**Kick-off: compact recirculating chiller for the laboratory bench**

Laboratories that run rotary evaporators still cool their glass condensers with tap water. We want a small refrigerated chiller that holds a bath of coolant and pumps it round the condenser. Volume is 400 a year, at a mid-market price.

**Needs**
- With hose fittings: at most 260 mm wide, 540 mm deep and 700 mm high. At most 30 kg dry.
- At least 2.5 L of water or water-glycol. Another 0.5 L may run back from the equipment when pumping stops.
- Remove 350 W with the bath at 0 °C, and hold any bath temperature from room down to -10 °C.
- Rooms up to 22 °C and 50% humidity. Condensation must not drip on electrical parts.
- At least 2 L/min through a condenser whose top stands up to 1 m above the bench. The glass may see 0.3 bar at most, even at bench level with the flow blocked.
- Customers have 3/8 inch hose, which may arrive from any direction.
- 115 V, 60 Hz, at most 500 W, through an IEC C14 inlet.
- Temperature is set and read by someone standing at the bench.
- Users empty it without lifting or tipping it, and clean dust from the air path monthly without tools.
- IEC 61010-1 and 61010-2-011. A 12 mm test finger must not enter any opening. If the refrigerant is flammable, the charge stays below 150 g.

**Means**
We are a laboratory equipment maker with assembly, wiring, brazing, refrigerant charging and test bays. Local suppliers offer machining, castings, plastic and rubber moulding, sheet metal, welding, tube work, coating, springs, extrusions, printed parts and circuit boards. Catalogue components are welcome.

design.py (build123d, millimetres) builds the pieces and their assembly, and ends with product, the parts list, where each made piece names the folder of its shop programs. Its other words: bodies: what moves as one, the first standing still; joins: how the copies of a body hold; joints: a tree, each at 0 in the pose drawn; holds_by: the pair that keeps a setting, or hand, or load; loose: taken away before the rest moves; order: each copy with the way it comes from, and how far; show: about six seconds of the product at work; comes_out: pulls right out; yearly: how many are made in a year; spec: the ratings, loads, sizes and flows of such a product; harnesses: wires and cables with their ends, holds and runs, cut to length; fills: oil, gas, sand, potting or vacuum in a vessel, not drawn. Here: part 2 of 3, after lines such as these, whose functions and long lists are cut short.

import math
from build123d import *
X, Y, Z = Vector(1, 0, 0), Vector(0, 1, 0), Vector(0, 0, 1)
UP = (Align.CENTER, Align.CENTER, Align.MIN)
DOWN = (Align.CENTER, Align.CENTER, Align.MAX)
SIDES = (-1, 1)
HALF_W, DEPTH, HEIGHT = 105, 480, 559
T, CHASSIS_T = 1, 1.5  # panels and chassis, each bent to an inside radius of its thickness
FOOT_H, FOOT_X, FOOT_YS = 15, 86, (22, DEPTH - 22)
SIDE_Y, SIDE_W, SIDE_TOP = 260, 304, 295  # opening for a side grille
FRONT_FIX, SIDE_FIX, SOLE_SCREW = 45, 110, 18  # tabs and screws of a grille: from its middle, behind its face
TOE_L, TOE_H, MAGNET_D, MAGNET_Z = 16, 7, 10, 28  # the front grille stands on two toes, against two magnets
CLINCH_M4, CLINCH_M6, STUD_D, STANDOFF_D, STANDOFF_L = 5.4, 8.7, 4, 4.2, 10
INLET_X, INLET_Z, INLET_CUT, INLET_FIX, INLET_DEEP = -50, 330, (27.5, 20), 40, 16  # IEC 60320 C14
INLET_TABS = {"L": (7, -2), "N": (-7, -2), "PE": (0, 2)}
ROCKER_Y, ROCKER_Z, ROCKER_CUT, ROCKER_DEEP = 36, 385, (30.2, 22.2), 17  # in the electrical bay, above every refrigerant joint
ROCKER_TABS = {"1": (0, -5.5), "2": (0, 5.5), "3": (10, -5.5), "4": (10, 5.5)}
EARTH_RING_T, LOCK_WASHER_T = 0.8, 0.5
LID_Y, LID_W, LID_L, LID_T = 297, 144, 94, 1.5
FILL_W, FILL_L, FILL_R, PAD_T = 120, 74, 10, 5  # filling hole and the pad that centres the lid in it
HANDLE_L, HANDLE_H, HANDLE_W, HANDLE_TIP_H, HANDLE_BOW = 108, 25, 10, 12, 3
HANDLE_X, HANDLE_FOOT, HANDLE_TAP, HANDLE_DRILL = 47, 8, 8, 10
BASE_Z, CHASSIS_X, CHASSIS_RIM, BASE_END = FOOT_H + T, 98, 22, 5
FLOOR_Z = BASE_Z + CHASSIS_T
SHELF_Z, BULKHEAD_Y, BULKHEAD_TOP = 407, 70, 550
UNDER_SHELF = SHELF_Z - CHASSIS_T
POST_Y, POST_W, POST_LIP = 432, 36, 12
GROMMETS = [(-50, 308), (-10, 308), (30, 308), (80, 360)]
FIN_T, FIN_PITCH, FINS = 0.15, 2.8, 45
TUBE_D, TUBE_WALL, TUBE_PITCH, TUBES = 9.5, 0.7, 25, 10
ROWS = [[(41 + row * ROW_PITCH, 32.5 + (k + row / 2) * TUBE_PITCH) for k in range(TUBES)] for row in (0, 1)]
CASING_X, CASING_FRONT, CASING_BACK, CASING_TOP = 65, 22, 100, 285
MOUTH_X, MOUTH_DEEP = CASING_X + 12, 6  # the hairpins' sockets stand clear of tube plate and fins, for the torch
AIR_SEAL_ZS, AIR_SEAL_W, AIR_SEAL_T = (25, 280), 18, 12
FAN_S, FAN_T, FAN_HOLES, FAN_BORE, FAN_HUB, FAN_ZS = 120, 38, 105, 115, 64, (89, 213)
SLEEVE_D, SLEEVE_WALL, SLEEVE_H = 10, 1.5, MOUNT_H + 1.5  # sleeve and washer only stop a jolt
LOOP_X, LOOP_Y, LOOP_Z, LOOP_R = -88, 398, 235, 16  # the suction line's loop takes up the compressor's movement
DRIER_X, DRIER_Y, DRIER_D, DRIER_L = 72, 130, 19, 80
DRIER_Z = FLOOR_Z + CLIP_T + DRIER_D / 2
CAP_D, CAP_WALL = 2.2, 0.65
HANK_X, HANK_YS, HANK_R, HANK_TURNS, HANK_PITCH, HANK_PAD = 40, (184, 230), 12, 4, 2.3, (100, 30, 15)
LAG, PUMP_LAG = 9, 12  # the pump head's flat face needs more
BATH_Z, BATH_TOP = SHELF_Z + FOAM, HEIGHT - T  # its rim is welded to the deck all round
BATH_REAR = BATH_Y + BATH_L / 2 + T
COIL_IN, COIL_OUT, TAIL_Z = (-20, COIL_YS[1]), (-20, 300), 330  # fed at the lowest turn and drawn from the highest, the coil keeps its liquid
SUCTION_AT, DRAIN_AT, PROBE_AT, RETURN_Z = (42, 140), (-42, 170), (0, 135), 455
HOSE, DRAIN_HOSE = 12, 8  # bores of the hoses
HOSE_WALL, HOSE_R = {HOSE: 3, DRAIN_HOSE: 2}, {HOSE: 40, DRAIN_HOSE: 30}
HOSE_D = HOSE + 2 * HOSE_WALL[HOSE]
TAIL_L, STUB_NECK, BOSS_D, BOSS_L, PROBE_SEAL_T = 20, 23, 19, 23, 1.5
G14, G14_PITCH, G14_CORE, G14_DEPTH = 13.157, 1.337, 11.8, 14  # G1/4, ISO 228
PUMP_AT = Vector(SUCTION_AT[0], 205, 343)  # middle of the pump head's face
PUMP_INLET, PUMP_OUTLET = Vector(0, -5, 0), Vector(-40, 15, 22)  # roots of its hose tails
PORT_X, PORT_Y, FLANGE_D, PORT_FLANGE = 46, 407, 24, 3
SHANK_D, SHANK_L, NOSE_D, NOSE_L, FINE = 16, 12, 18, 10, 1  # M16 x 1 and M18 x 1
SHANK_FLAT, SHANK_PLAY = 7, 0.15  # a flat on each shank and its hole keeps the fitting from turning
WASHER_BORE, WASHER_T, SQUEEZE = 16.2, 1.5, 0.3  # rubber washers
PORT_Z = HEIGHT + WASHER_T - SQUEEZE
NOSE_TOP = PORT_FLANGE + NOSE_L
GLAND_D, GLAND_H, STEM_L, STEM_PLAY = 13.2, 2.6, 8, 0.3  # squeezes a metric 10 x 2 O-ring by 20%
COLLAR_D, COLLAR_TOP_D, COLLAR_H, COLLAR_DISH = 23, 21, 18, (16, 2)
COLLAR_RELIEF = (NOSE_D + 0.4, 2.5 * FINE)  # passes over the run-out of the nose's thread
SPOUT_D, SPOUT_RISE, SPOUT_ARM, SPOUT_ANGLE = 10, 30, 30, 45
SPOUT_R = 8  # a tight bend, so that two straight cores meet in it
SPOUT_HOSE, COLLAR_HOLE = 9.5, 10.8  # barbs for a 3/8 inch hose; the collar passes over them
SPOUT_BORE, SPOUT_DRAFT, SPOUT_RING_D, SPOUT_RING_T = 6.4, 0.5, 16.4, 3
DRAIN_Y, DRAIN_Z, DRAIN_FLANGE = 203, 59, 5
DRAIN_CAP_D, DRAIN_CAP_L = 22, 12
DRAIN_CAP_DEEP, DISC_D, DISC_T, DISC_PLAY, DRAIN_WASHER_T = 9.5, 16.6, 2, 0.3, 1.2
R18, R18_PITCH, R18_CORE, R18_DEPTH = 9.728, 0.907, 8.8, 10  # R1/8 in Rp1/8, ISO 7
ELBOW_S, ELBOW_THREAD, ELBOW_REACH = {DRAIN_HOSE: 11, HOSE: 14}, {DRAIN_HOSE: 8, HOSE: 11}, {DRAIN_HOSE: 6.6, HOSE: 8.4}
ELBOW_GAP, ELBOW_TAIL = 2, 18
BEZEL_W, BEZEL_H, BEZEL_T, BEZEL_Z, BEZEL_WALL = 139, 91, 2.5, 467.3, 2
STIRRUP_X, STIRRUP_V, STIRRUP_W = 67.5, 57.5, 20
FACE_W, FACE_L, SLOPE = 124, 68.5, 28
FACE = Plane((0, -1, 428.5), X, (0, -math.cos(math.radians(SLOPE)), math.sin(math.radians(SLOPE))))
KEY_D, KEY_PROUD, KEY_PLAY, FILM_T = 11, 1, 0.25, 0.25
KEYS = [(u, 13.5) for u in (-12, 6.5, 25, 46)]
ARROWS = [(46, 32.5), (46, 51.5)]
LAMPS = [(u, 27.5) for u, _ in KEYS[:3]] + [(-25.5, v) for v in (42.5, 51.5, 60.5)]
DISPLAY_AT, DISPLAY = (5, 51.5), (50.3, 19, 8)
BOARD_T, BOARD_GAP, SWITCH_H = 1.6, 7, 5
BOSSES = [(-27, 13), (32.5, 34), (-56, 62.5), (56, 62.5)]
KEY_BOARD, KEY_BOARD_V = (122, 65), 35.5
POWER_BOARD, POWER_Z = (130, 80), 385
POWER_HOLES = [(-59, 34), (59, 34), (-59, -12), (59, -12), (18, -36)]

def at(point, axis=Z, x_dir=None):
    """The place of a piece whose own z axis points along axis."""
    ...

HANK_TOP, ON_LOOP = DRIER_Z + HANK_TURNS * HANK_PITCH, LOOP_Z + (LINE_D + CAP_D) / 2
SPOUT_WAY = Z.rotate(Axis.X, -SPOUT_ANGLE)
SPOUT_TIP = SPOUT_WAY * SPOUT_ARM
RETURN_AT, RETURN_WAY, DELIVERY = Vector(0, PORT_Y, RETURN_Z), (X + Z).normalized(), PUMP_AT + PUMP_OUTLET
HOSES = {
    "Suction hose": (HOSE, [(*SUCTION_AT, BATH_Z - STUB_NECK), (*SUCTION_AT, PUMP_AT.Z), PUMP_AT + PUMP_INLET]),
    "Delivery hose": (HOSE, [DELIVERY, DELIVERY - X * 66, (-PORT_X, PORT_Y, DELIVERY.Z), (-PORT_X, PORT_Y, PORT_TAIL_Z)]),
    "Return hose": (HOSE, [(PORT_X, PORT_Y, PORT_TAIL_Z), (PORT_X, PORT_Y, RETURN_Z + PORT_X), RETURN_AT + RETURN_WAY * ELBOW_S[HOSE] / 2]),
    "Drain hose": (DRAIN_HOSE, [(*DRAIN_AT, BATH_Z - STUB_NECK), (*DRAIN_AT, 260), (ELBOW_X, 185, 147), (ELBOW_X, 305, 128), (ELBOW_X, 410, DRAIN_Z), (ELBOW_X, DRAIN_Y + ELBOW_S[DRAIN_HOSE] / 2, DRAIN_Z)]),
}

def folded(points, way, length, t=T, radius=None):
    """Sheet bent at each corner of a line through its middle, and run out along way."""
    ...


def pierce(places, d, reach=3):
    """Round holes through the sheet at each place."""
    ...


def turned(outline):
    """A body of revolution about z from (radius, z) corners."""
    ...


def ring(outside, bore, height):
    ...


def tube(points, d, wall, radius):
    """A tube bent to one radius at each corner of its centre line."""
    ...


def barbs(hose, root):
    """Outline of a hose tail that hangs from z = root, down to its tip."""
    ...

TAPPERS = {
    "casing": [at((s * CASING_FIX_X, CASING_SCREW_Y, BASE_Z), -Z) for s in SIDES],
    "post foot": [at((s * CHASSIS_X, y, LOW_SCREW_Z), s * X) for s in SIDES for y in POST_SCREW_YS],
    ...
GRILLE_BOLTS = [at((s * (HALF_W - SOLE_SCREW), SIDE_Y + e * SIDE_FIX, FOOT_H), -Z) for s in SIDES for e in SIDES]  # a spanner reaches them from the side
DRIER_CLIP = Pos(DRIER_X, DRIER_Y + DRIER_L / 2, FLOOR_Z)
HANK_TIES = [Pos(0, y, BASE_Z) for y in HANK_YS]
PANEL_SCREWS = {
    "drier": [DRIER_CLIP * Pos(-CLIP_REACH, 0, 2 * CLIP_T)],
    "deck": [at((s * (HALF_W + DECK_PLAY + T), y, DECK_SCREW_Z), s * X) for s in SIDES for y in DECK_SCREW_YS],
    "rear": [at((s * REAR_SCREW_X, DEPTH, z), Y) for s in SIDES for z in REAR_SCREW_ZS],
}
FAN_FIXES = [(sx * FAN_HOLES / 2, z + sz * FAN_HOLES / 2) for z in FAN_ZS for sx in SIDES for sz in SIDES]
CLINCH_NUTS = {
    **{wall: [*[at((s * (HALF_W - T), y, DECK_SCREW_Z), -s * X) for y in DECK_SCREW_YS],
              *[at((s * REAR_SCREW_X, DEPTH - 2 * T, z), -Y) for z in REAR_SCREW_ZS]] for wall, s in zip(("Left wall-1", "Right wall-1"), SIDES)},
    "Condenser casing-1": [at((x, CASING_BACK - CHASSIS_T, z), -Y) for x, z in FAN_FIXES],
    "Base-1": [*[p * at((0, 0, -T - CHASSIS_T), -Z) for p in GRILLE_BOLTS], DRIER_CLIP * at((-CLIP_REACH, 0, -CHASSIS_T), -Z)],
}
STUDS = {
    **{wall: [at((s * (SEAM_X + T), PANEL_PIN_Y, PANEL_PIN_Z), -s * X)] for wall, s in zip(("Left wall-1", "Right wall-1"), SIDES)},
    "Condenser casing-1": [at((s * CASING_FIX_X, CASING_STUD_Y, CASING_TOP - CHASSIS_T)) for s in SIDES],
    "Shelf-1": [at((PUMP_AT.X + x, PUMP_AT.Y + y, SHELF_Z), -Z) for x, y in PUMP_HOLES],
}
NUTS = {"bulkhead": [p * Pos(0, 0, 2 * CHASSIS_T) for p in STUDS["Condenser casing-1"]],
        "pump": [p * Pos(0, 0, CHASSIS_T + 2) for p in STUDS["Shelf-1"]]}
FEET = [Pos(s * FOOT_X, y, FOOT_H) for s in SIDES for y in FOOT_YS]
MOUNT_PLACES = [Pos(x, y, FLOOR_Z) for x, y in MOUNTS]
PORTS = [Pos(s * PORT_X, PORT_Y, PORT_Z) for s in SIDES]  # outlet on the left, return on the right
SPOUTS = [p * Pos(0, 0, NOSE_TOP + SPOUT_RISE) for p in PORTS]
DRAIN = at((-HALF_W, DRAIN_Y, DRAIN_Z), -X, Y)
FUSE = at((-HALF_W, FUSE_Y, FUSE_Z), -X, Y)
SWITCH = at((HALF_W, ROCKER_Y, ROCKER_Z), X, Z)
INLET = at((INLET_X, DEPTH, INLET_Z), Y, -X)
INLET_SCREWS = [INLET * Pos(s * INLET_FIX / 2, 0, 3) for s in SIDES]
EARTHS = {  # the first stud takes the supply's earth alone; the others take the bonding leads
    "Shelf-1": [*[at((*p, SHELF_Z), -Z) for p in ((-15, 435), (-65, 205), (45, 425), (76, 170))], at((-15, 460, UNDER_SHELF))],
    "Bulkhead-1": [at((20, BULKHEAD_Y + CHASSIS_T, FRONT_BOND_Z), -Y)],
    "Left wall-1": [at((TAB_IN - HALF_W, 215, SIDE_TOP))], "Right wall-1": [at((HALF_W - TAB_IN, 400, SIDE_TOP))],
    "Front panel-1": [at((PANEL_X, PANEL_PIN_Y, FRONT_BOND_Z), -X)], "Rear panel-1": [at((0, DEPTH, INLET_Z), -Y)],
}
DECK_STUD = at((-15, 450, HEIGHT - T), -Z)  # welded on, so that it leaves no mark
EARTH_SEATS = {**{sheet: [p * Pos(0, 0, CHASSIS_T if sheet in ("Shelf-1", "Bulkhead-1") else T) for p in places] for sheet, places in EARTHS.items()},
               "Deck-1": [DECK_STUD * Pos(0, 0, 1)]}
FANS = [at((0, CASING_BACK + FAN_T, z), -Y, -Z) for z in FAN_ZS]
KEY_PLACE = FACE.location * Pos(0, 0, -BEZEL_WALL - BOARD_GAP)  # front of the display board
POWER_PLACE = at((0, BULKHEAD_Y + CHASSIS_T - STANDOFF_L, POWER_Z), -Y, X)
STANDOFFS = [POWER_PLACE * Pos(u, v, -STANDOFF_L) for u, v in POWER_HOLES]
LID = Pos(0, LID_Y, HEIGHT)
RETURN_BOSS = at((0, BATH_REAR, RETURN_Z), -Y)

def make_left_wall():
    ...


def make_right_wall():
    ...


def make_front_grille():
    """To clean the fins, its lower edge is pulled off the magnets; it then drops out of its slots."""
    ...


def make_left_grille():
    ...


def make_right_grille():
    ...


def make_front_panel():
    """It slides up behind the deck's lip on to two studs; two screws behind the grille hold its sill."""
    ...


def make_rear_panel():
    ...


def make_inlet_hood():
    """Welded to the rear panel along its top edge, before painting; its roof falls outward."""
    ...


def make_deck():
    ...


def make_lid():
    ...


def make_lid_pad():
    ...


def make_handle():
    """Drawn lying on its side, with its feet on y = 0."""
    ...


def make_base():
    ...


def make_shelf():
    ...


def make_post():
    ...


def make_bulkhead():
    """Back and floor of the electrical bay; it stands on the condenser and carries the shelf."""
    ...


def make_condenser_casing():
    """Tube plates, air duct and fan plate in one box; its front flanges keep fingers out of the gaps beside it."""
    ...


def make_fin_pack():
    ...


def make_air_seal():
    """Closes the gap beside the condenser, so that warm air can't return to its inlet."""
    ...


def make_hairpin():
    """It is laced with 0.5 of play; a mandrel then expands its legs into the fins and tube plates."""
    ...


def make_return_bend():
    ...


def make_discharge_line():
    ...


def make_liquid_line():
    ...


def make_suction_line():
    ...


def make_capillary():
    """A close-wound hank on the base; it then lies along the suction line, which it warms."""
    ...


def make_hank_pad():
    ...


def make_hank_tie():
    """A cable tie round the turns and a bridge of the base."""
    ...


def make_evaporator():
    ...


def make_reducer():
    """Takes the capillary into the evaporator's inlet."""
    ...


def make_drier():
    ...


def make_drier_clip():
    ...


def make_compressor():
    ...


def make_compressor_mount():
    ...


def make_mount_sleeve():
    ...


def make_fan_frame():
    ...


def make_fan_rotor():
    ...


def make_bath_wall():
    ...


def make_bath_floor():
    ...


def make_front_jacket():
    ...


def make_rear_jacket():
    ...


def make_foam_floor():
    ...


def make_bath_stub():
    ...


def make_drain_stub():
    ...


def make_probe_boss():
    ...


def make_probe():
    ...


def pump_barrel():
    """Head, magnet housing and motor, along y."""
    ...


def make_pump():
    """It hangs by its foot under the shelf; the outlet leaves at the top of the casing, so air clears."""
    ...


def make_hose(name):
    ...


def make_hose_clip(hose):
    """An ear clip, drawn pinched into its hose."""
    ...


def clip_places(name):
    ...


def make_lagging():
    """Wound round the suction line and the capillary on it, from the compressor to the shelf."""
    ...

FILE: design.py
def stepped_lagging(wide, step, narrow, length):
    """It hangs from the shelf, round a fitting of two diameters."""
    return turned([(wide / 2, 0), (wide / 2 + LAG, 0), (wide / 2 + LAG, -step - LAG), (narrow / 2 + 3, -length), (narrow / 2, -length), (narrow / 2, -step), (wide / 2, -step)])


def make_tail_lagging():
    return stepped_lagging(TUBE_D, UNDER_SHELF - TAIL_Z + 3, CAP_D, UNDER_SHELF - ON_LOOP - LOOP_R)


def make_probe_lagging():
    return stepped_lagging(BOSS_D, 10, 7.4, 40)


def make_pump_lagging():
    with BuildPart() as lagging:
        with Locations(at((0, -PUMP_LAG, 0), Y)):
            Cylinder(35 + PUMP_LAG, 30 + 2 * PUMP_LAG, align=UP)
            Cylinder(HOSE_D / 2, PUMP_LAG, align=UP, mode=Mode.SUBTRACT)
        with Locations(at(PUMP_OUTLET, X)):  # meets the delivery hose's sleeve
            Cylinder(HOSE_D / 2 + LAG, TAIL_L + LAG, align=UP)
            Cylinder(HOSE_D / 2 + LAG, TAIL_L, align=DOWN, mode=Mode.SUBTRACT)
            Cylinder(HOSE / 2, TAIL_L + LAG, align=UP, mode=Mode.SUBTRACT)
        add(pump_barrel(), mode=Mode.SUBTRACT)
    return lagging.part


def hose_sleeve(points, bore=HOSE):
    return tube(points, bore + 2 * (HOSE_WALL[bore] + LAG), LAG, HOSE_R[bore])


def make_suction_sleeve():
    return hose_sleeve([(*SUCTION_AT, UNDER_SHELF), (*SUCTION_AT, PUMP_AT.Z), PUMP_AT - Y * PUMP_LAG])


def make_delivery_sleeve():
    return hose_sleeve(HOSES["Delivery hose"][1])


def make_return_sleeve():
    """Its end is slit, drawn over the elbow and glued shut."""
    points, r, deep = HOSES["Return hose"][1], HOSE_D / 2, ELBOW_S[HOSE]
    with BuildPart() as sleeve:
        add(hose_sleeve(points))
        with Locations(at(points[-1], -RETURN_WAY)):
            add(turned([(r, 0), (r + LAG, 0), (r + LAG, deep + LAG), (0, deep + LAG), (0, deep), (r, deep)]))
        pierce([RETURN_BOSS], BOSS_D, PORT_Y - BATH_REAR)
    return sleeve.part


def make_drain_sleeve():
    """Below it the coolant stands still and takes the room's warmth."""
    corner, onward = map(Vector, HOSES["Drain hose"][1][1:3])
    return hose_sleeve([(*DRAIN_AT, UNDER_SHELF), corner, corner + (onward - corner) / 4], DRAIN_HOSE)


# ---- Ports and drain

def shank_flat():
    with Locations((0, SHANK_FLAT + 1)):
        Box(SHANK_D, 2, SHANK_L, align=DOWN, mode=Mode.SUBTRACT)


def threaded(d, root, tip):
    """Outline of a threaded end from its shoulder to its chamfered tip."""
    return [(d / 2, root), (d / 2, tip - math.copysign(0.7, tip - root)), (d / 2 - 0.7, tip)]


def make_port_body():
    bore = HOSE / 2 - 2
    with BuildPart() as body:
        add(turned([(bore, NOSE_TOP), *threaded(NOSE_D, PORT_FLANGE, NOSE_TOP)[::-1], (FLANGE_D / 2, PORT_FLANGE), (FLANGE_D / 2, 0),
                    *threaded(SHANK_D, 0, -SHANK_L), *barbs(HOSE, -SHANK_L), (bore, -SHANK_L - TAIL_L)]))
        with Locations((0, 0, NOSE_TOP)):
            CounterBoreHole((SPOUT_D + STEM_PLAY) / 2, GLAND_D / 2, GLAND_H, STEM_L + 1)
        shank_flat()
    return body.part


def make_port_collar():
    with BuildPart() as collar:
        Cone(COLLAR_D / 2, COLLAR_TOP_D / 2, COLLAR_H, align=UP)
        Cylinder(NOSE_D / 2, NOSE_L + 1.5 * FINE, align=UP, mode=Mode.SUBTRACT)
        Cylinder((NOSE_D - FINE) / 2, NOSE_L + SPOUT_RING_T + STEM_PLAY, align=UP, mode=Mode.SUBTRACT)
        Cylinder(COLLAR_RELIEF[0] / 2, COLLAR_RELIEF[1], align=UP, mode=Mode.SUBTRACT)
        with Locations((0, 0, COLLAR_H)):
            CounterBoreHole(COLLAR_HOLE / 2, COLLAR_DISH[0] / 2, COLLAR_DISH[1])
    return collar.part


def spout_bore():
    """Two drafted bores that meet in a ball at the bend, and run out past both ends."""
    r, length = SPOUT_BORE / 2, SPOUT_RISE + 2 * STEM_L
    with BuildPart() as bore:
        with Locations(*[at((0, 0, 0), way, X) for way in (-Z, SPOUT_WAY)]):
            Cone(r, r + length * math.tan(math.radians(SPOUT_DRAFT)), length, align=UP)
        with BuildSketch():
            Circle(r)
            split(bisect_by=Plane.XZ)
        revolve(axis=-Axis.X, revolution_arc=SPOUT_ANGLE)
    return bore.part


def make_spout():
    """Its origin is the corner of the bend. The stem turns in the O-ring, and the ring is trapped under the collar."""
    r, root = SPOUT_D / 2, SPOUT_TIP - SPOUT_WAY * TAIL_L
    with BuildPart() as spout:
        with Locations(-Z * SPOUT_RISE):
            add(turned([(0, -STEM_L), (r - 0.5, -STEM_L), (r, 1.5 - STEM_L), (r, 0), (SPOUT_RING_D / 2, 0), (SPOUT_RING_D / 2, SPOUT_RING_T), (0, SPOUT_RING_T)]))
        with BuildLine() as path:
            FilletPolyline(Z * (SPOUT_RING_T - SPOUT_RISE), (0, 0, 0), root, radius=SPOUT_R)
        with BuildSketch(Plane.XY.offset(SPOUT_RING_T - SPOUT_RISE)):
            Circle(r)
        sweep(path=path.line)
        with Locations(at(root, -SPOUT_WAY, X)):
            add(turned([(0, 0), *barbs(SPOUT_HOSE, 0), (0, -TAIL_L)]))
        add(spout_bore(), mode=Mode.SUBTRACT)
    return spout.part


def make_drain_body():
    bore, tip = R18_CORE / 2, DRAIN_FLANGE + NOSE_L
    with BuildPart() as body:
        add(turned([(bore, tip), *threaded(SHANK_D, DRAIN_FLANGE, tip)[::-1], (FLANGE_D / 2 - 1, DRAIN_FLANGE), (FLANGE_D / 2, DRAIN_FLANGE - 1),
                    (FLANGE_D / 2, 0), *threaded(SHANK_D, 0, -SHANK_L), (bore, -SHANK_L)]))
        with Locations((0, 0, -SHANK_L)):
            Cylinder(R18 / 2, R18_DEPTH, align=UP, mode=Mode.SUBTRACT)
        shank_flat()
    return body.part


def make_drain_cap():
    with BuildPart() as cap:
        Cylinder(DRAIN_CAP_D / 2, DRAIN_CAP_L, align=UP)
        chamfer(cap.edges().sort_by(Axis.Z)[-1], 1)
        Cylinder(SHANK_D / 2, DRAIN_CAP_DEEP, align=UP, mode=Mode.SUBTRACT)
        with Locations((0, 0, DRAIN_CAP_DEEP)):  # recess that keeps the seal
            Cylinder((DISC_D + DISC_PLAY) / 2, DISC_T, align=DOWN, mode=Mode.SUBTRACT)
    return cap.part


def make_cap_seal():
    with BuildPart() as seal:
        Cylinder(DISC_D / 2, DISC_T, align=UP)
    return seal.part


def make_rubber_washer():
    return ring(FLANGE_D, WASHER_BORE, WASHER_T)


def make_elbow(hose, thread_d, thread_pitch, bore):
    """Its taper thread, sealed with PTFE tape, points to -z and its tail to +x."""
    side, reach = ELBOW_S[hose], ELBOW_REACH[hose]
    r, pitch, taper = hose / 2, ELBOW_TAIL / 5, ELBOW_THREAD[hose] / 32
    teeth = [p for k in range(1, 5) for p in ((r + 0.5, k * pitch), (r - 0.1, (k + 1) * pitch))]
    with BuildPart() as elbow:
        Box(side, side, reach + side / 2, align=UP)
        fillet(elbow.faces().sort_by(Axis.X)[0].edges().sort_by(Axis.Z)[-1], 0.45 * side)
        chamfer(elbow.edges().filter_by(Axis.Z), 0.1 * side)
        Cone(thread_d / 2 - taper, thread_d / 2, ELBOW_THREAD[hose], align=DOWN)
        chamfer(elbow.edges().group_by(Axis.Z)[0], 0.6 * thread_pitch)
        with Locations(at((side / 2, 0, reach), X)):
            add(turned([(0, 0), (r, 0), (r, pitch), *teeth, (0, ELBOW_TAIL)]))
        with Locations(*[at((0, 0, reach), way) for way in (X, -Z)]):  # waterway
            Cylinder(bore / 2, 30, align=UP, mode=Mode.SUBTRACT)
        with Locations((0, 0, reach)):
            Sphere(bore / 2, mode=Mode.SUBTRACT)
    return elbow.part


def make_drain_elbow():
    return make_elbow(DRAIN_HOSE, R18, R18_PITCH, 6)


def make_return_elbow():
    return make_elbow(HOSE, G14, G14_PITCH, 8)


# ---- Controller

def key_outlines(grow):
    """Four round keys, and the waisted up-and-down key."""
    (u, low), (_, high) = ARROWS
    with BuildSketch() as keys:
        with Locations(*ARROWS):
            Circle(KEY_D / 2 + grow)
        with Locations((u, (low + high) / 2)):
            Rectangle(6 + 2 * grow, high - low)
        fillet(keys.vertices().filter_by(lambda p: low + 1 < p.Y < high - 1), 6 - grow)
        with Locations(*KEYS):
            Circle(KEY_D / 2 + grow)
    return keys.sketch


PANEL_PLANE = Plane(FACE.location.inverse() * at((0, 0, BEZEL_Z), -Y, X))  # the cabinet's front, seen from the sloping face


def bezel_recess(grow):
    """Its roof stands square to the sloping face, so that it leaves the mould"""
    with BuildPart() as recess:
        with BuildSketch(Plane((0, FACE_L / 2, -grow))):
            RectangleRounded(FACE_W + 2 * grow, FACE_L + 2 * grow, 1 + grow)
        extrude(amount=50, taper=-1)
        fillet(recess.edges().group_by(Axis.Z)[0], 0.6 + grow)
    return recess.part


def make_bezel():
    with BuildPart() as bezel:
        add(bezel_recess(BEZEL_WALL))
        split(bisect_by=PANEL_PLANE, keep=Keep.BOTTOM)
        for height, narrower, lower in ((0, 0, 0), (BEZEL_T, 0.2, 3)):  # flange
            with BuildSketch(PANEL_PLANE.offset(height)):
                RectangleRounded(BEZEL_W - narrower, BEZEL_H - lower, 5)
        loft()
        add(bezel_recess(0), mode=Mode.SUBTRACT)
        with Locations(*[(u, v, -BEZEL_WALL) for u, v in BOSSES]):
            Cone(2.9, 3.05, BOARD_GAP, align=DOWN)
            Cylinder(1.15, BOARD_GAP, align=DOWN, mode=Mode.SUBTRACT)
        with BuildSketch():
            add(key_outlines(KEY_PLAY))
            with Locations(*LAMPS):
                Circle(1.7)
            with Locations(DISPLAY_AT):
                Rectangle(DISPLAY[0] + 0.6, DISPLAY[1] + 0.6)
        extrude(amount=-BEZEL_WALL, mode=Mode.SUBTRACT)
    return bezel.part


def make_stirrup():
    """It slides down its slots until its legs wedge the bezel tight on the front panel; two screws then clamp it."""
    back = -BEZEL_WALL - BOARD_GAP - BOARD_T - CHASSIS_T / 2
    with BuildPart() as stirrup:
        add(folded([(s * STIRRUP_X, STIRRUP_V, w) for s, w in ((-1, 50), (-1, back), (1, back), (1, 50))], Y, STIRRUP_W, CHASSIS_T))
        with BuildSketch(*[Plane.YZ.offset(s * STIRRUP_X) for s in SIDES]):
            Polygon((STIRRUP_V, back + 8), (STIRRUP_V, 50), (-20, 50), align=None)
        extrude(amount=CHASSIS_T / 2, both=True)
        split(bisect_by=PANEL_PLANE.offset(-T), keep=Keep.BOTTOM)
        with Locations((0, KEY_BOARD_V, back)):  # clears the board's tracks
            Box(KEY_BOARD[0] - 20, KEY_BOARD[1] + 2, 2 * CHASSIS_T, mode=Mode.SUBTRACT)
        with BuildSketch(Plane.XY.offset(back)):
            with Locations(*BOSSES[2:]):
                SlotOverall(6, 3.2, rotation=90)
        extrude(amount=CHASSIS_T, both=True, mode=Mode.SUBTRACT)
    return stirrup.part


def make_face_film():
    with BuildPart() as film:
        with BuildSketch():
            with Locations((0, FACE_L / 2)):
                RectangleRounded(FACE_W - 2, FACE_L - 2, 1)
            add(key_outlines(2 * KEY_PLAY), mode=Mode.SUBTRACT)
        extrude(amount=FILM_T)
    return film.part


def key_pocket():
    return turned([(0, 0), (7.6, 0), (7.3, BOARD_GAP - 1), (0, BOARD_GAP - 1)])


def make_keypad():
    """Trapped between board and bezel; each key stands on a thin web, with a pip over its switch."""
    with BuildPart() as pad:
        with BuildSketch():
            for first, last in ((KEYS[0], KEYS[-1]), (KEYS[-1], ARROWS[-1])):
                SlotCenterPoint((Vector(first) + Vector(last)) / 2, last, 19)
        extrude(amount=BOARD_GAP)
        with BuildSketch():
            add(key_outlines(0))
        extrude(amount=BOARD_GAP + BEZEL_WALL + KEY_PROUD)
        with Locations(*KEYS, *ARROWS):
            add(key_pocket(), mode=Mode.SUBTRACT)
        with Locations(*[(u, v, SWITCH_H + 0.35) for u, v in KEYS + ARROWS]):
            Cylinder(2, 1.5, align=UP)
    return pad.part


def make_display():
    """Four digits of seven segments."""
    with BuildPart() as display:
        Box(*DISPLAY, align=UP)
        with BuildSketch(Plane.XY.offset(DISPLAY[2])):
            with GridLocations(12.7, 0, 4, 1):
                with GridLocations(0, 6.4, 1, 3):
                    Rectangle(5, 1.3)
                with GridLocations(6.8, 6.4, 2, 2):
                    Rectangle(1.3, 5.4)
        extrude(amount=-0.3, mode=Mode.SUBTRACT)
    return display.part


def make_lamp():
    with BuildPart() as lamp:
        Cylinder(1.5, 5.2, align=UP)
        fillet(lamp.edges().sort_by(Axis.Z)[-1], 1.4)
        Cylinder(1.9, 1, align=UP)
        Box(3, 0.5, 3.5, align=DOWN)
    return lamp.part


def bare_board(size, middle, holes):
    with BuildPart() as board:
        with Locations(middle):
            Box(*size, BOARD_T, align=UP)
        pierce(holes, 3.2)
    return board.part


def make_display_board():
    return bare_board(KEY_BOARD, (0, KEY_BOARD_V), BOSSES)


def make_power_board():
    return bare_board(POWER_BOARD, (0, 0), POWER_HOLES)


def make_fuse_holder():
    with BuildPart() as holder:
        add(turned([(0, -28), (5, -28), (5, -9), (6, -9), (6, 0), (7.5, 0), (7.5, 3.5), (5.8, 4.5), (5.3, 10), (0, 10)]))
        with Locations((0, 0, 10)):
            Box(8, 1.2, 2, mode=Mode.SUBTRACT)  # coin slot
            with PolarLocations(5.8, 12):  # grip
                Cylinder(0.7, 10, mode=Mode.SUBTRACT)
        with Locations((0, 6.05)):  # flat along the thread
            Box(8, 2, 9, align=DOWN, mode=Mode.SUBTRACT)
        with Locations((0, -3.5, -28), (0, 3.5, -28)):
            Box(4.8, 0.8, 7, align=DOWN)
    return holder.part


def make_inlet():
    with BuildPart() as inlet:
        with BuildSketch():
            RectangleRounded(31, 24, 2)
            with GridLocations(INLET_FIX, 0, 2, 1):
                Circle(5)
            make_hull()
        extrude(amount=3)
        with Locations(*[(s * INLET_FIX / 2, 0, 3) for s in SIDES]):
            CounterSinkHole(1.7, 3.36, counter_sink_angle=90)
        with BuildSketch():
            RectangleRounded(INLET_CUT[0] - 0.4, INLET_CUT[1] - 0.4, 2.3)
        extrude(amount=-INLET_DEEP)
        with BuildSketch(Plane.XY.offset(3)):  # C14 mouth and pins
            Polygon((-12.3, -8.3), (12.3, -8.3), (12.3, 3.3), (7.3, 8.3), (-7.3, 8.3), (-12.3, 3.3), align=None)
        extrude(amount=-16.5, mode=Mode.SUBTRACT)
        with Locations(*[(*p, -14) for p in INLET_TABS.values()]):
            Box(2, 4, 15.5, align=UP)
        with Locations(*[(*p, -INLET_DEEP) for p in INLET_TABS.values()]):
            Box(0.8, 4.8, 8, align=DOWN)
    return inlet.part


def make_switch():
    end = ROCKER_CUT[0] / 2 - 0.2
    with BuildPart() as switch:
        Box(32, 25, 2.2, align=UP)
        fillet(switch.edges().filter_by(Axis.Z), 1)
        Box(ROCKER_CUT[0] - 0.3, ROCKER_CUT[1] - 0.3, ROCKER_DEEP, align=DOWN)
        with BuildSketch(Plane.XZ):  # snap wedges
            Polygon((end, -0.8), (end, -11), (end + 0.75, -1.4), align=None)
            mirror(about=Plane.YZ)
        extrude(amount=5, both=True)
        Box(28, 20.5, 11.4, mode=Mode.SUBTRACT)  # the rocker's well
        with Locations(*[(*p, -ROCKER_DEEP) for p in ROCKER_TABS.values()]):
            Box(0.8, 6.3, 9, align=DOWN)
    return switch.part


def make_switch_boot():
    """Glued to the wall by its rim, round the switch; the rocker is pressed through it."""
    with BuildPart() as boot:
        Box(40, 33, 1, align=UP)
        Box(34, 27, 9, align=UP)
        Box(32, 25, 8, align=UP, mode=Mode.SUBTRACT)
    return boot.part


def make_rocker():
    with BuildPart() as rocker:
        with BuildSketch(Plane.XZ):
            Polygon((-13.4, 3.2), (0, 1.4), (13.4, 3.2), (13.4, -2), (-13.4, -2), align=None)
        extrude(amount=10.1, both=True)
    return rocker.part


# ---- Standard parts

def make_screw(d, length, head_d, head_h, point=0.5):
    """Pan head with a cross recess."""
    with BuildPart() as screw:
        add(turned([(0, -length), (d / 2 - point / 2, -length), (d / 2, point - length), (d / 2, 0), (head_d / 2, 0), (head_d / 2, head_h), (0, head_h)]))
        fillet(screw.edges().filter_by(GeomType.CIRCLE).sort_by(Axis.Z)[-1], 0.6 * head_h)
        with Locations(Pos(0, 0, head_h), Pos(0, 0, head_h) * Rot(0, 0, 90)):
            Box(d, d / 5, head_h, mode=Mode.SUBTRACT)
    return screw.part


def make_inlet_screw():
    with BuildPart() as screw:
        add(turned([(0, -10), (1.5, -10), (1.5, -1.86), (3.36, 0), (0, 0)]))
        with BuildSketch():
            RegularPolygon(1, 6, major_radius=False)
        extrude(amount=-1.3, mode=Mode.SUBTRACT)
    return screw.part


def make_nut(d, flats, height):
    with BuildPart() as nut:
        with BuildSketch():
            RegularPolygon(flats / 2, 6, major_radius=False)
            Circle(d / 2, mode=Mode.SUBTRACT)
        extrude(amount=height)
    return nut.part


def make_bolt(d, length, flats, head_h):
    with BuildPart() as bolt:
        with BuildSketch():
            RegularPolygon(flats / 2, 6, major_radius=False)
        extrude(amount=head_h)
        Cylinder(d / 2, length, align=DOWN)
    return bolt.part


def make_clinch_nut(d, shank, body, height):
    return turned([(d / 2, -0.9), (shank / 2, -0.9), (shank / 2, 0), (body / 2, 0), (body / 2, height), (d / 2, height)])


def make_foot():
    with BuildPart() as foot:
        Cone(8.4, 10, FOOT_H, align=DOWN)
        fillet(foot.edges().sort_by(Axis.Z)[0], 3)
        Cylinder(9, 1.5, align=DOWN, mode=Mode.SUBTRACT)
    return foot.part


def make_foot_stud():
    return turned([(0, -1.5), (9, -1.5), (9, 0), (3, 0), (3, 18), (0, 18)])


def make_grommet():
    with BuildPart() as grommet:
        with Locations((0, 0, 1), (0, 0, -CHASSIS_T - 1)):
            Cylinder(12.5, 2)
        fillet(grommet.edges().filter_by(GeomType.CIRCLE), 0.8)
        Cylinder(10, CHASSIS_T, align=DOWN)
        Hole(7.5)
    return grommet.part


def make_o_ring():
    with BuildPart() as seal:
        Torus(SPOUT_D / 2 + 1, 1)
    return seal.part


# The refrigerant climbs the rear row of the condenser and comes down the front row
CIRCUIT = ROWS[1] + ROWS[0][::-1]
LINKS = [(Vector(0, *a), Vector(0, *b)) for a, b in zip(CIRCUIT, CIRCUIT[1:])]
CAP_PLACE = DRAIN * Pos(0, 0, DRAIN_FLANGE + NOSE_L + DISC_T - SQUEEZE - DRAIN_CAP_DEEP)
PROBE_PLACE = at((*PROBE_AT, BATH_Z - BOSS_L - PROBE_SEAL_T), -Z)
ROCKER = SWITCH * Pos(0, 0, 1.1)

if __name__ == "__main__":
    post, hairpin, return_bend = make_post(), make_hairpin(), make_return_bend()
    fan_frame, fan_rotor, washer = make_fan_frame(), make_fan_rotor(), make_rubber_washer()
    port_body, collar, spout = make_port_body(), make_port_collar(), make_spout()
    tapper, small_tapper = make_screw(4.2, 9.5, 8, 3.4, 3.4), make_screw(2.9, 8, 5.5, 2.4, 2.3)
    panel_screw, fan_screw, lock_washer = make_screw(4, 6, 8, 3.1), make_screw(4, 45, 8, 3.1), ring(8, 4.3, LOCK_WASHER_T)
    clinch_nut, big_clinch_nut = make_clinch_nut(4, CLINCH_M4, 7.9, 2), make_clinch_nut(6, CLINCH_M6, 11, 4)
    stud, nut, port_nut = Cylinder(STUD_D / 2, 10, align=UP), make_nut(4, 7, 3.2), make_nut(SHANK_D, 24, 8)
    earth_rings = [p * Pos(0, 0, EARTH_RING_T) for places in EARTH_SEATS.values() for p in places]
    assembly = Compound(children=[
        Location() * make_base(),  # Base-1
        Location() * make_left_wall(),  # Left wall-1
        Location() * make_right_wall(),  # Right wall-1
        Location() * make_front_panel(),  # Front panel-1
        Location() * make_front_grille(),  # Front grille-1
        *[at((s * FRONT_FIX, T, MAGNET_Z), Y) * Cylinder(MAGNET_D / 2, BASE_END - T, align=UP) for s in SIDES],  # Magnet
        Location((-HALF_W, SIDE_Y, 0), -90) * make_left_grille(),  # Left grille-1
        Location((HALF_W, SIDE_Y, 0), 90) * make_right_grille(),  # Right grille-1
        *[p * make_bolt(4, 8, 7, 2.8) for p in GRILLE_BOLTS],  # Grille bolt
        Location() * make_rear_panel(),  # Rear panel-1
        Location() * make_inlet_hood(),  # Inlet hood-1
        Location() * make_deck(),  # Deck-1
        LID * make_lid(),  # Lid-1
        LID * Pos(0, 0, -PAD_T) * make_lid_pad(),  # Lid pad-1
        LID * at((0, HANDLE_W / 2, LID_T), -Y, X) * make_handle(),  # Handle-1
        *[LID * at((s * HANDLE_X, 0, -PAD_T), -Z) * make_screw(4, 12, 8, 3.1) for s in SIDES],  # Handle screw
        *[Location((0, POST_Y, 0), turn) * post for turn in (180, 0)],  # Post
        Location() * make_shelf(),  # Shelf-1
        Location() * make_bulkhead(),  # Bulkhead-1
        *[p * make_foot() for p in FEET],  # Foot
        *[p * make_foot_stud() for p in FEET],  # Foot stud
        Location() * make_condenser_casing(),  # Condenser casing-1
        at((-((FINS - 1) * FIN_PITCH + FIN_T) / 2, 0, 0), X, Y) * make_fin_pack(),  # Fin pack-1
        *[at(a + X * MOUTH_X, -X, b - a) * hairpin for a, b in LINKS[::2]],  # Hairpin
        *[at(a + X * (MOUTH_X - MOUTH_DEEP), X, b - a) * return_bend for a, b in LINKS[1::2]],  # Return bend
        *[p * fan_frame for p in FANS],  # Fan frame
        *[p * fan_rotor for p in FANS],  # Fan rotor
        *[at((x, CASING_BACK + FAN_T, z), Y) * lock_washer for x, z in FAN_FIXES],  # Fan washer
        *[at((x, CASING_BACK + FAN_T + LOCK_WASHER_T, z), Y) * fan_screw for x, z in FAN_FIXES],  # Fan screw
        *[at((s * (CASING_X + AIR_SEAL_W / 2), CASING_FRONT - AIR_SEAL_T, sum(AIR_SEAL_ZS) / 2), Y, X) * make_air_seal() for s in SIDES],  # Air seal
        Location() * make_compressor(),  # Compressor-1
        *[p * make_compressor_mount() for p in MOUNT_PLACES],  # Compressor grommet
        *[p * make_mount_sleeve() for p in MOUNT_PLACES],  # Mount sleeve
        *[p * Pos(0, 0, SLEEVE_H) * ring(18, 6.4, 1.6) for p in MOUNT_PLACES],  # Mount washer
        *[p * Pos(0, 0, SLEEVE_H + 1.6) * make_bolt(6, 30, 10, 4) for p in MOUNT_PLACES],  # Mount bolt
        *[p * Pos(0, 0, T + CHASSIS_T) * big_clinch_nut for p in FEET],  # Base nut
        *[p * at((0, 0, -CHASSIS_T), -Z) * big_clinch_nut for p in MOUNT_PLACES],  # Base nut
        Location() * make_discharge_line(),  # Discharge line-1
        Location() * make_liquid_line(),  # Liquid line-1
        at((DRIER_X, DRIER_Y, DRIER_Z), Y) * make_drier(),  # Drier-1
        DRIER_CLIP * make_drier_clip(),  # Drier clip-1
        Location() * make_capillary(),  # Capillary-1
        Pos(0, sum(HANK_YS) / 2, FLOOR_Z) * make_hank_pad(),  # Hank pad-1
        *[p * make_hank_tie() for p in HANK_TIES],  # Hank tie
        Pos(*COIL_IN, TAIL_Z) * make_reducer(),  # Reducer-1
        Location() * make_evaporator(),  # Evaporator-1
        Location() * make_suction_line(),  # Suction line-1
        Location() * make_lagging(),  # Lagging-1
        Pos(*COIL_IN, UNDER_SHELF) * make_tail_lagging(),  # Tail lagging-1
        Location() * make_bath_floor(),  # Bath floor-1
        Location() * make_bath_wall(),  # Bath wall-1
        Pos(*SUCTION_AT, BATH_Z) * make_bath_stub(),  # Bath stub-1
        Pos(*DRAIN_AT, BATH_Z) * make_drain_stub(),  # Drain stub-1
        Pos(*PROBE_AT, BATH_Z) * make_probe_boss(),  # Probe boss-1
        RETURN_BOSS * make_probe_boss(),  # Probe boss-2
        at(RETURN_AT - Y * ELBOW_REACH[HOSE], Y, RETURN_WAY) * make_return_elbow(),  # Return elbow-1
        PROBE_PLACE * Pos(0, 0, -PROBE_SEAL_T) * ring(18, 14.2, PROBE_SEAL_T),  # Probe washer-1
        PROBE_PLACE * make_probe(),  # Probe-1
        Pos(*PROBE_AT, UNDER_SHELF) * make_probe_lagging(),  # Probe lagging-1
        Location() * make_foam_floor(),  # Foam floor-1
        Location() * make_front_jacket(),  # Front jacket-1
        Location() * make_rear_jacket(),  # Rear jacket-1
        Pos(PUMP_AT) * make_pump(),  # Pump-1
        Pos(PUMP_AT) * make_pump_lagging(),  # Pump lagging-1
        Location() * make_hose("Suction hose"),  # Suction hose-1
        Location() * make_hose("Delivery hose"),  # Delivery hose-1
        Location() * make_hose("Return hose"),  # Return hose-1
        Location() * make_hose("Drain hose"),  # Drain hose-1
        Location() * make_suction_sleeve(),  # Suction sleeve-1
        Location() * make_delivery_sleeve(),  # Delivery sleeve-1
        Location() * make_return_sleeve(),  # Return sleeve-1
        Location() * make_drain_sleeve(),  # Drain sleeve-1
        *[p * make_hose_clip(HOSE) for name in list(HOSES)[:3] for p in clip_places(name)],  # Hose clip
        *[p * make_hose_clip(DRAIN_HOSE) for p in clip_places("Drain hose")],  # Drain clip
        *[p * port_body for p in PORTS],  # Port body
        *[p * Pos(0, 0, NOSE_TOP - GLAND_H + 1) * make_o_ring() for p in PORTS],  # Spout O-ring
        *[p * spout for p in SPOUTS],  # Spout
        *[p * Pos(0, 0, PORT_FLANGE) * collar for p in PORTS],  # Port collar
        *[p * Pos(0, 0, HEIGHT - PORT_Z) * washer for p in PORTS],  # Rubber washer
        *[p * at((0, 0, HEIGHT - T - PORT_Z), -Z, X) * port_nut for p in PORTS],  # Port nut
        DRAIN * make_drain_body(),  # Drain body-1
        DRAIN * at((0, 0, -T), -Z) * ring(26, 17, DRAIN_WASHER_T),  # Drain washer-1
        DRAIN * at((0, 0, -T - DRAIN_WASHER_T), -Z) * port_nut,  # Port nut-3
        DRAIN * at((0, 0, -SHANK_L - ELBOW_GAP), -Z, X) * make_drain_elbow(),  # Drain elbow-1
        CAP_PLACE * make_drain_cap(),  # Drain cap-1
        CAP_PLACE * Pos(0, 0, DRAIN_CAP_DEEP - DISC_T) * make_cap_seal(),  # Cap seal-1
        FACE.location * make_bezel(),  # Bezel-1
        FACE.location * make_face_film(),  # Face film-1
        KEY_PLACE * make_keypad(),  # Keypad-1
        KEY_PLACE * Pos(0, 0, -BOARD_T) * make_display_board(),  # Display board-1
        KEY_PLACE * Pos(*DISPLAY_AT) * make_display(),  # Display-1
        *[KEY_PLACE * Pos(u, v, 3.5) * make_lamp() for u, v in LAMPS],  # Lamp
        *[KEY_PLACE * at((u, v, -BOARD_T), -Z) * small_tapper for u, v in BOSSES[:2]],  # Bezel screw
        FACE.location * make_stirrup(),  # Stirrup-1
        *[KEY_PLACE * at((u, v, -BOARD_T - CHASSIS_T), -Z) * make_screw(2.9, 9.5, 5.5, 2.4, 2.3) for u, v in BOSSES[2:]],  # Stirrup screw
        POWER_PLACE * make_power_board(),  # Power board-1
        *[p * ring(STANDOFF_D, 3, STANDOFF_L) for p in STANDOFFS],  # Standoff
        *[POWER_PLACE * Pos(u, v, BOARD_T) * make_screw(3, 6, 5.6, 2.4) for u, v in POWER_HOLES],  # Board screw
        *[at((x, BULKHEAD_Y, z), -Y) * make_grommet() for x, z in GROMMETS],  # Grommet
        FUSE * make_fuse_holder(),  # Fuse holder-1
        FUSE * at((0, 0, -T), -Z) * make_nut(12, 14, 2),  # Fuse nut-1
        INLET * make_inlet(),  # Mains inlet-1
        SWITCH * make_switch(),  # Mains switch-1
        ROCKER * Rot(0, -9, 0) * make_rocker(),  # Mains rocker-1
        SWITCH * make_switch_boot(),  # Switch boot-1
        *[p * make_inlet_screw() for p in INLET_SCREWS],  # Inlet screw
        *[p * at((0, 0, -3 - T), -Z) * make_nut(3, 5.5, 4) for p in INLET_SCREWS],  # Inlet nut
        *[p * stud for places in EARTHS.values() for p in places],  # Earth stud
        DECK_STUD * turned([(0, 0), (2.75, 0), (2.75, 1), (STUD_D / 2, 1), (STUD_D / 2, 8), (0, 8)]),  # Deck earth stud-1
        *[p * lock_washer for p in earth_rings],  # Lock washer
        *[p * Pos(0, 0, LOCK_WASHER_T) * nut for p in earth_rings],  # Earth nut
        *[p * tapper for places in TAPPERS.values() for p in places],  # Tapping screw
        *[p * panel_screw for places in PANEL_SCREWS.values() for p in places],  # Panel screw
        *[p * clinch_nut for places in CLINCH_NUTS.values() for p in places],  # Clinch nut
        *[p * stud for places in STUDS.values() for p in places],  # Stud
        *[p * make_nut(4, 7, 5) for places in NUTS.values() for p in places],  # Nut
    ])


# ---- The product

FASTENERS = {"Tapping screw": TAPPERS, "Panel screw": PANEL_SCREWS, "Clinch nut": CLINCH_NUTS, "Stud": STUDS, "Nut": NUTS,
             "Earth stud": EARTHS, "Lock washer": EARTH_SEATS, "Earth nut": EARTH_SEATS}


def fasteners(name, use):
    """Copy names and places of the fasteners of one kind that serve one use."""
    everyone = [(key, p) for key, places in FASTENERS[name].items() for p in places]
    return [(f"{name}-{n}", p) for n, (key, p) in enumerate(everyone, 1) if key == use]


def each(name, count, first=1):
    return [f"{name}-{n}" for n in range(first, first + count)]


def put(copies, *moves):
    """A step of assembly; the moves lead from the place outward."""
    return {"put": [copies] if isinstance(copies, str) else copies, "path": list(moves)}


def fit(name, use, travel=12):
    return [put(copy, p.z_axis.direction * travel) for copy, p in fasteners(name, use)]


def tighten_earths(sheet, *way_out, lift=20):
    return [put(copy, p.z_axis.direction * lift, *way_out) for name in ("Lock washer", "Earth nut") for copy, p in fasteners(name, sheet)]


def made(material, finish, *names):
    return {name: {"folder": name.lower().replace(" ", "_"), "material": material, "finish": finish} for name in names}


def bought(name, material, finish, grams, **more):
    return {"bought": name, "material": material, "finish": finish, "grams": grams, **more}


def thread(male, d, start, end, pitch=FINE):
    return {"male": male, "d": d, "pitch": pitch, "from": [0, 0, start], "to": [0, 0, end]}


def hose_steps(name):
    """Foam sleeve and clips go on the hose first; it is then bent by hand, and the sleeve is held back while the ears are pinched"""
    return [{"put": [f"{name}-1"], "in_place": "threaded"}, *[{"put": [copy], "along": f"{name}-1"} for copy in (*HOSE_CLIPS[name], name.replace("hose", "sleeve-1"))]]


HOSE_TAILS = {"Suction hose": ("Bath stub-1", "Pump-1"), "Delivery hose": ("Pump-1", "Port body-1"),
              "Return hose": ("Port body-2", "Return elbow-1"), "Drain hose": ("Drain stub-1", "Drain elbow-1")}

HOSE_LENGTHS = {name: round(FilletPolyline(*points, radius=HOSE_R[bore]).length) for name, (bore, points) in HOSES.items()}
TAPED = {"Lagging-1": "Suction line-1", "Tail lagging-1": "Evaporator-1", "Probe lagging-1": "Probe-1", "Pump lagging-1": "Pump-1"}
HOSE_CLIPS = dict(zip(HOSES, [*[each("Hose clip", 2, first) for first in (1, 3, 5)], each("Drain clip", 2)]))
FAN = "mains axial fan 120 x 120 x 38, 115 V, 185 m3/h"
FOOT = "rubber foot with stud 20 x 15, M6 x 18, 17 kg"
SEALED_SWITCH = "sealed rocker switch 32 x 25, 2-pole, 16 A, enclosed break to IEC 60079-15"
FOAM_TAPE = "closed-cell foam insulating tape 50 x 3"
PIECES = {
    **made("steel DC01", "white paint", "Left wall", "Right wall", "Front panel", "Front grille", "Left grille", "Right grille", "Rear panel", "Inlet hood"),
    **made("galvanised steel DX51D", "zinc steel", "Base", "Post", "Shelf", "Bulkhead", "Stirrup"),
    **made("steel DC01", "black paint", "Condenser casing"),
    **made("stainless steel 304", "polished stainless", "Deck", "Lid"),
    **made("stainless steel 304", "stainless", "Bath floor", "Bath wall", "Bath stub", "Drain stub", "Probe boss", "Evaporator", "Mount sleeve"),
    **made("copper", "copper", "Hairpin", "Return bend", "Discharge line", "Liquid line", "Suction line", "Capillary", "Reducer"),  # the tubes are annealed
    **made("aluminium 3003-H14", "black paint", "Fin pack"),
    **made("aluminium 6061-T6", "polished aluminium", "Handle"),
    **made("foam", "black foam", "Foam floor", "Front jacket", "Rear jacket", "Hank pad", "Air seal"),  # closed-cell EPDM
    **made("rubber EPDM", "black rubber", "Rubber washer", "Cap seal"),
    **made("acetal (POM)", "white plastic", "Drain body", "Drain cap", "Lid pad", "Spout"),
    **made("acetal (POM)", "black plastic", "Port body"),
    **made("acetal (POM)", "#8d939c plastic", "Port collar"),
    **made("ABS V0", "#ece7dc plastic", "Bezel"),
    **made("PET", "clear", "Face film"),
    **made("silicone", "black rubber", "Keypad"),
    **made("FR4", "green plastic", "Display board", "Power board"),
    "Compressor": bought("hermetic compressor R290, 5.2 cm3, 115 V 60 Hz, 295 W input, with start relay and overload protector approved for R290", "mild steel S235", "black paint", 8000),
    "Compressor grommet": bought("rubber grommet for a compressor foot, 16 mm hole", "rubber", "black rubber", 8, flexible=True),
    "Drier": bought("spun copper filter drier 19 x 80, 15 g sieve, sockets 8 and 2.2", "copper", "copper", 26),
    "Drier clip": bought("nylon P-clip 19 mm, band 12 x 1.2, for M4", "pa66", "natural white nylon", 1.5, flexible=True),
    "Hank tie": bought("cable tie 3.6 x 140, nylon, 180 N", "pa66", "natural white nylon", 0.71, flexible=True),
    **{name: bought(f"{FOAM_TAPE}, {layers} layers, {metres} m", "foam", "black foam", 9 * metres)
       for name, layers, metres in (("Lagging", "three", 1.8), ("Tail lagging", "three", 0.4), ("Probe lagging", "three", 0.2), ("Pump lagging", "four", 1.6))},
    **{name: bought(f"closed-cell foam pipe insulation {bore} x 9, {length} long", "foam", "black foam", round(0.045 * length))
       for name, bore, length in (("Suction sleeve", 18, 100), ("Delivery sleeve", 18, 400), ("Return sleeve", 18, 130), ("Drain sleeve", 12, 175))},
    "Pump": bought("magnetic-drive centrifugal pump 115 V 35 W, 17 L/min, 2 m head, 12 mm tails, thermally protected, with earth lead", "PP", "black plastic", 1600),
    "Fan frame": bought(FAN, "die-cast aluminium", "black paint", 341),
    "Fan rotor": bought(FAN, "steel hub with pa6 blades", "dark grey plastic", 209),
    "Probe": bought("temperature probe Pt100, 6 x 45, G1/4, cable, 400 C", "stainless steel", "stainless", 51, threads=[thread(True, G14, 0, -12, G14_PITCH)]),
    "Probe washer": bought("flat sealing ring DIN 7603 14 x 18 x 1.5, copper, for M14", "copper, annealed", "copper", 1.28),
    **{name: bought(f"wire-reinforced silicone hose 12 x 18, {HOSE_LENGTHS[name]} long", "silicone", "#dfe8f0 plastic", round(0.2 * HOSE_LENGTHS[name]), flexible=True)
       for name in list(HOSES)[:3]},
    "Drain hose": bought("silicone hose 8 x 12, 585 long", "silicone", "#dfe8f0 plastic", 42, flexible=True, tube=12),
    "Hose clip": bought("stainless ear hose clip 18", "stainless steel", "stainless", 2),
    "Drain clip": bought("stainless ear hose clip 12", "stainless steel", "stainless", 1.5),
    "Drain elbow": bought("elbow hose barb fitting R1/8, hose 8 mm, brass", "brass", "brass", 16.3, threads=[{**thread(True, R18, 0, -ELBOW_THREAD[DRAIN_HOSE], R18_PITCH), "taper": "1:16"}]),
    "Return elbow": bought("elbow hose barb fitting R1/4, hose 12 mm, brass", "brass", "brass", 36, threads=[{**thread(True, G14, 0, -ELBOW_THREAD[HOSE], G14_PITCH), "taper": "1:16"}]),
    "Spout O-ring": {"bought": "ORING 10x2", "material": "rubber EPDM"},
    "Port nut": {"bought": "ISO4035 M16x1", "finish": "stainless"},
    "Drain washer": bought("toothed lock washer M16, DIN 6798, 17 x 26 x 1.2", "stainless steel", "stainless", 2),
    "Foot": bought(FOOT, "rubber", "black rubber", 4.3),
    "Foot stud": bought(FOOT, "zinc steel", "zinc steel", 6.4, threads=[thread(True, 6, 0, 18)]),
    "Display": bought("LED display, four digits of 14.2 mm, common cathode", "PC", "#8c9096 plastic", 8),
    "Lamp": {"bought": "LED 3", "finish": "red plastic"},
    "Grommet": bought("rubber grommet for a 20 mm hole, 20 x 15, 1.5 mm panel", "rubber", "black rubber", 1.9, flexible=True),
    "Fuse holder": bought("splash-proof panel fuse holder M12, sealed at cap and flange, with fuse 5 x 20, T 8 A 250 V", "bakelite", "black plastic", 8, threads=[thread(True, 12, 0, -9)]),
    "Fuse nut": bought("thin panel nut M12x1, hexagon 14, 2 thick, brass", "brass", "nickel", 1, threads=[thread(False, 12, 0, 2)]),
    "Mains inlet": bought("IEC appliance inlet C14, 10 A, screwed, 4.8 mm tabs", "pa6", "black plastic", 12),
    "Mains switch": bought(SEALED_SWITCH, "pa66", "black plastic", 11.6),
    "Mains rocker": bought(SEALED_SWITCH, "pa66", "black plastic", 3.9),
    "Switch boot": bought("clear silicone splash boot for a 32 x 25 rocker switch, glued rim 40 x 33", "silicone", "clear", 2.6, flexible=True),
    "Mount washer": bought("large or penny washer ISO7093 M6, 18 x 1.6, zinc steel", "mild steel", "zinc steel", 2.79),
    **{name: bought("toothed lock washer M4, DIN 6798, 4.3 x 8 x 0.5", "zinc steel", "zinc steel", 0.14) for name in ("Lock washer", "Fan washer")},
    "Deck earth stud": bought("weld stud M4 x 8, ISO 13918 PT, stainless A2", "stainless steel 304", "stainless", 0.73, threads=[thread(True, STUD_D, 2, 8, 0.7)]),
    "Panel screw": {"bought": "ISO7045 M4x6", "finish": "stainless"},
    "Handle screw": {"bought": "ISO7045 M4x12", "finish": "stainless"},
    **{name: {"bought": size} for name, size in {
        "Tapping screw": "TAPPING 4.2x9.5", "Bezel screw": "TAPPING 2.9x8", "Fan screw": "ISO7045 M4x45", "Board screw": "ISO7045 M3x6",
        "Mount bolt": "ISO4017 M6x30", "Clinch nut": "CLINCH M4", "Base nut": "CLINCH M6", "Stud": "STUD M4x10", "Earth stud": "STUD M4x10",
        "Stirrup screw": "TAPPING 2.9x9.5", "Inlet screw": "ISO10642 M3x10", "Inlet nut": "ISO10511 M3", "Standoff": "STANDOFF M3x10",
        "Nut": "ISO10511 M4", "Earth nut": "ISO4032 M4", "Grille bolt": "ISO4017 M4x8", "Magnet": "MAGNET 10x4"}.items()},
}
PIECES["Hairpin"]["set"] = True
PIECES["Port body"]["threads"] = [thread(True, NOSE_D, PORT_FLANGE, NOSE_TOP), thread(True, SHANK_D, 0, -SHANK_L)]
PIECES["Port collar"]["threads"] = [thread(False, NOSE_D, COLLAR_RELIEF[1], NOSE_L + 1.5 * FINE)]
PIECES["Drain body"]["threads"] = [thread(True, SHANK_D, DRAIN_FLANGE, DRAIN_FLANGE + NOSE_L), thread(True, SHANK_D, 0, -SHANK_L),
                                   thread(False, R18, -SHANK_L, R18_DEPTH - SHANK_L, R18_PITCH)]
PIECES["Drain cap"]["threads"] = [thread(False, SHANK_D, 0, DRAIN_CAP_DEEP - DISC_T)]
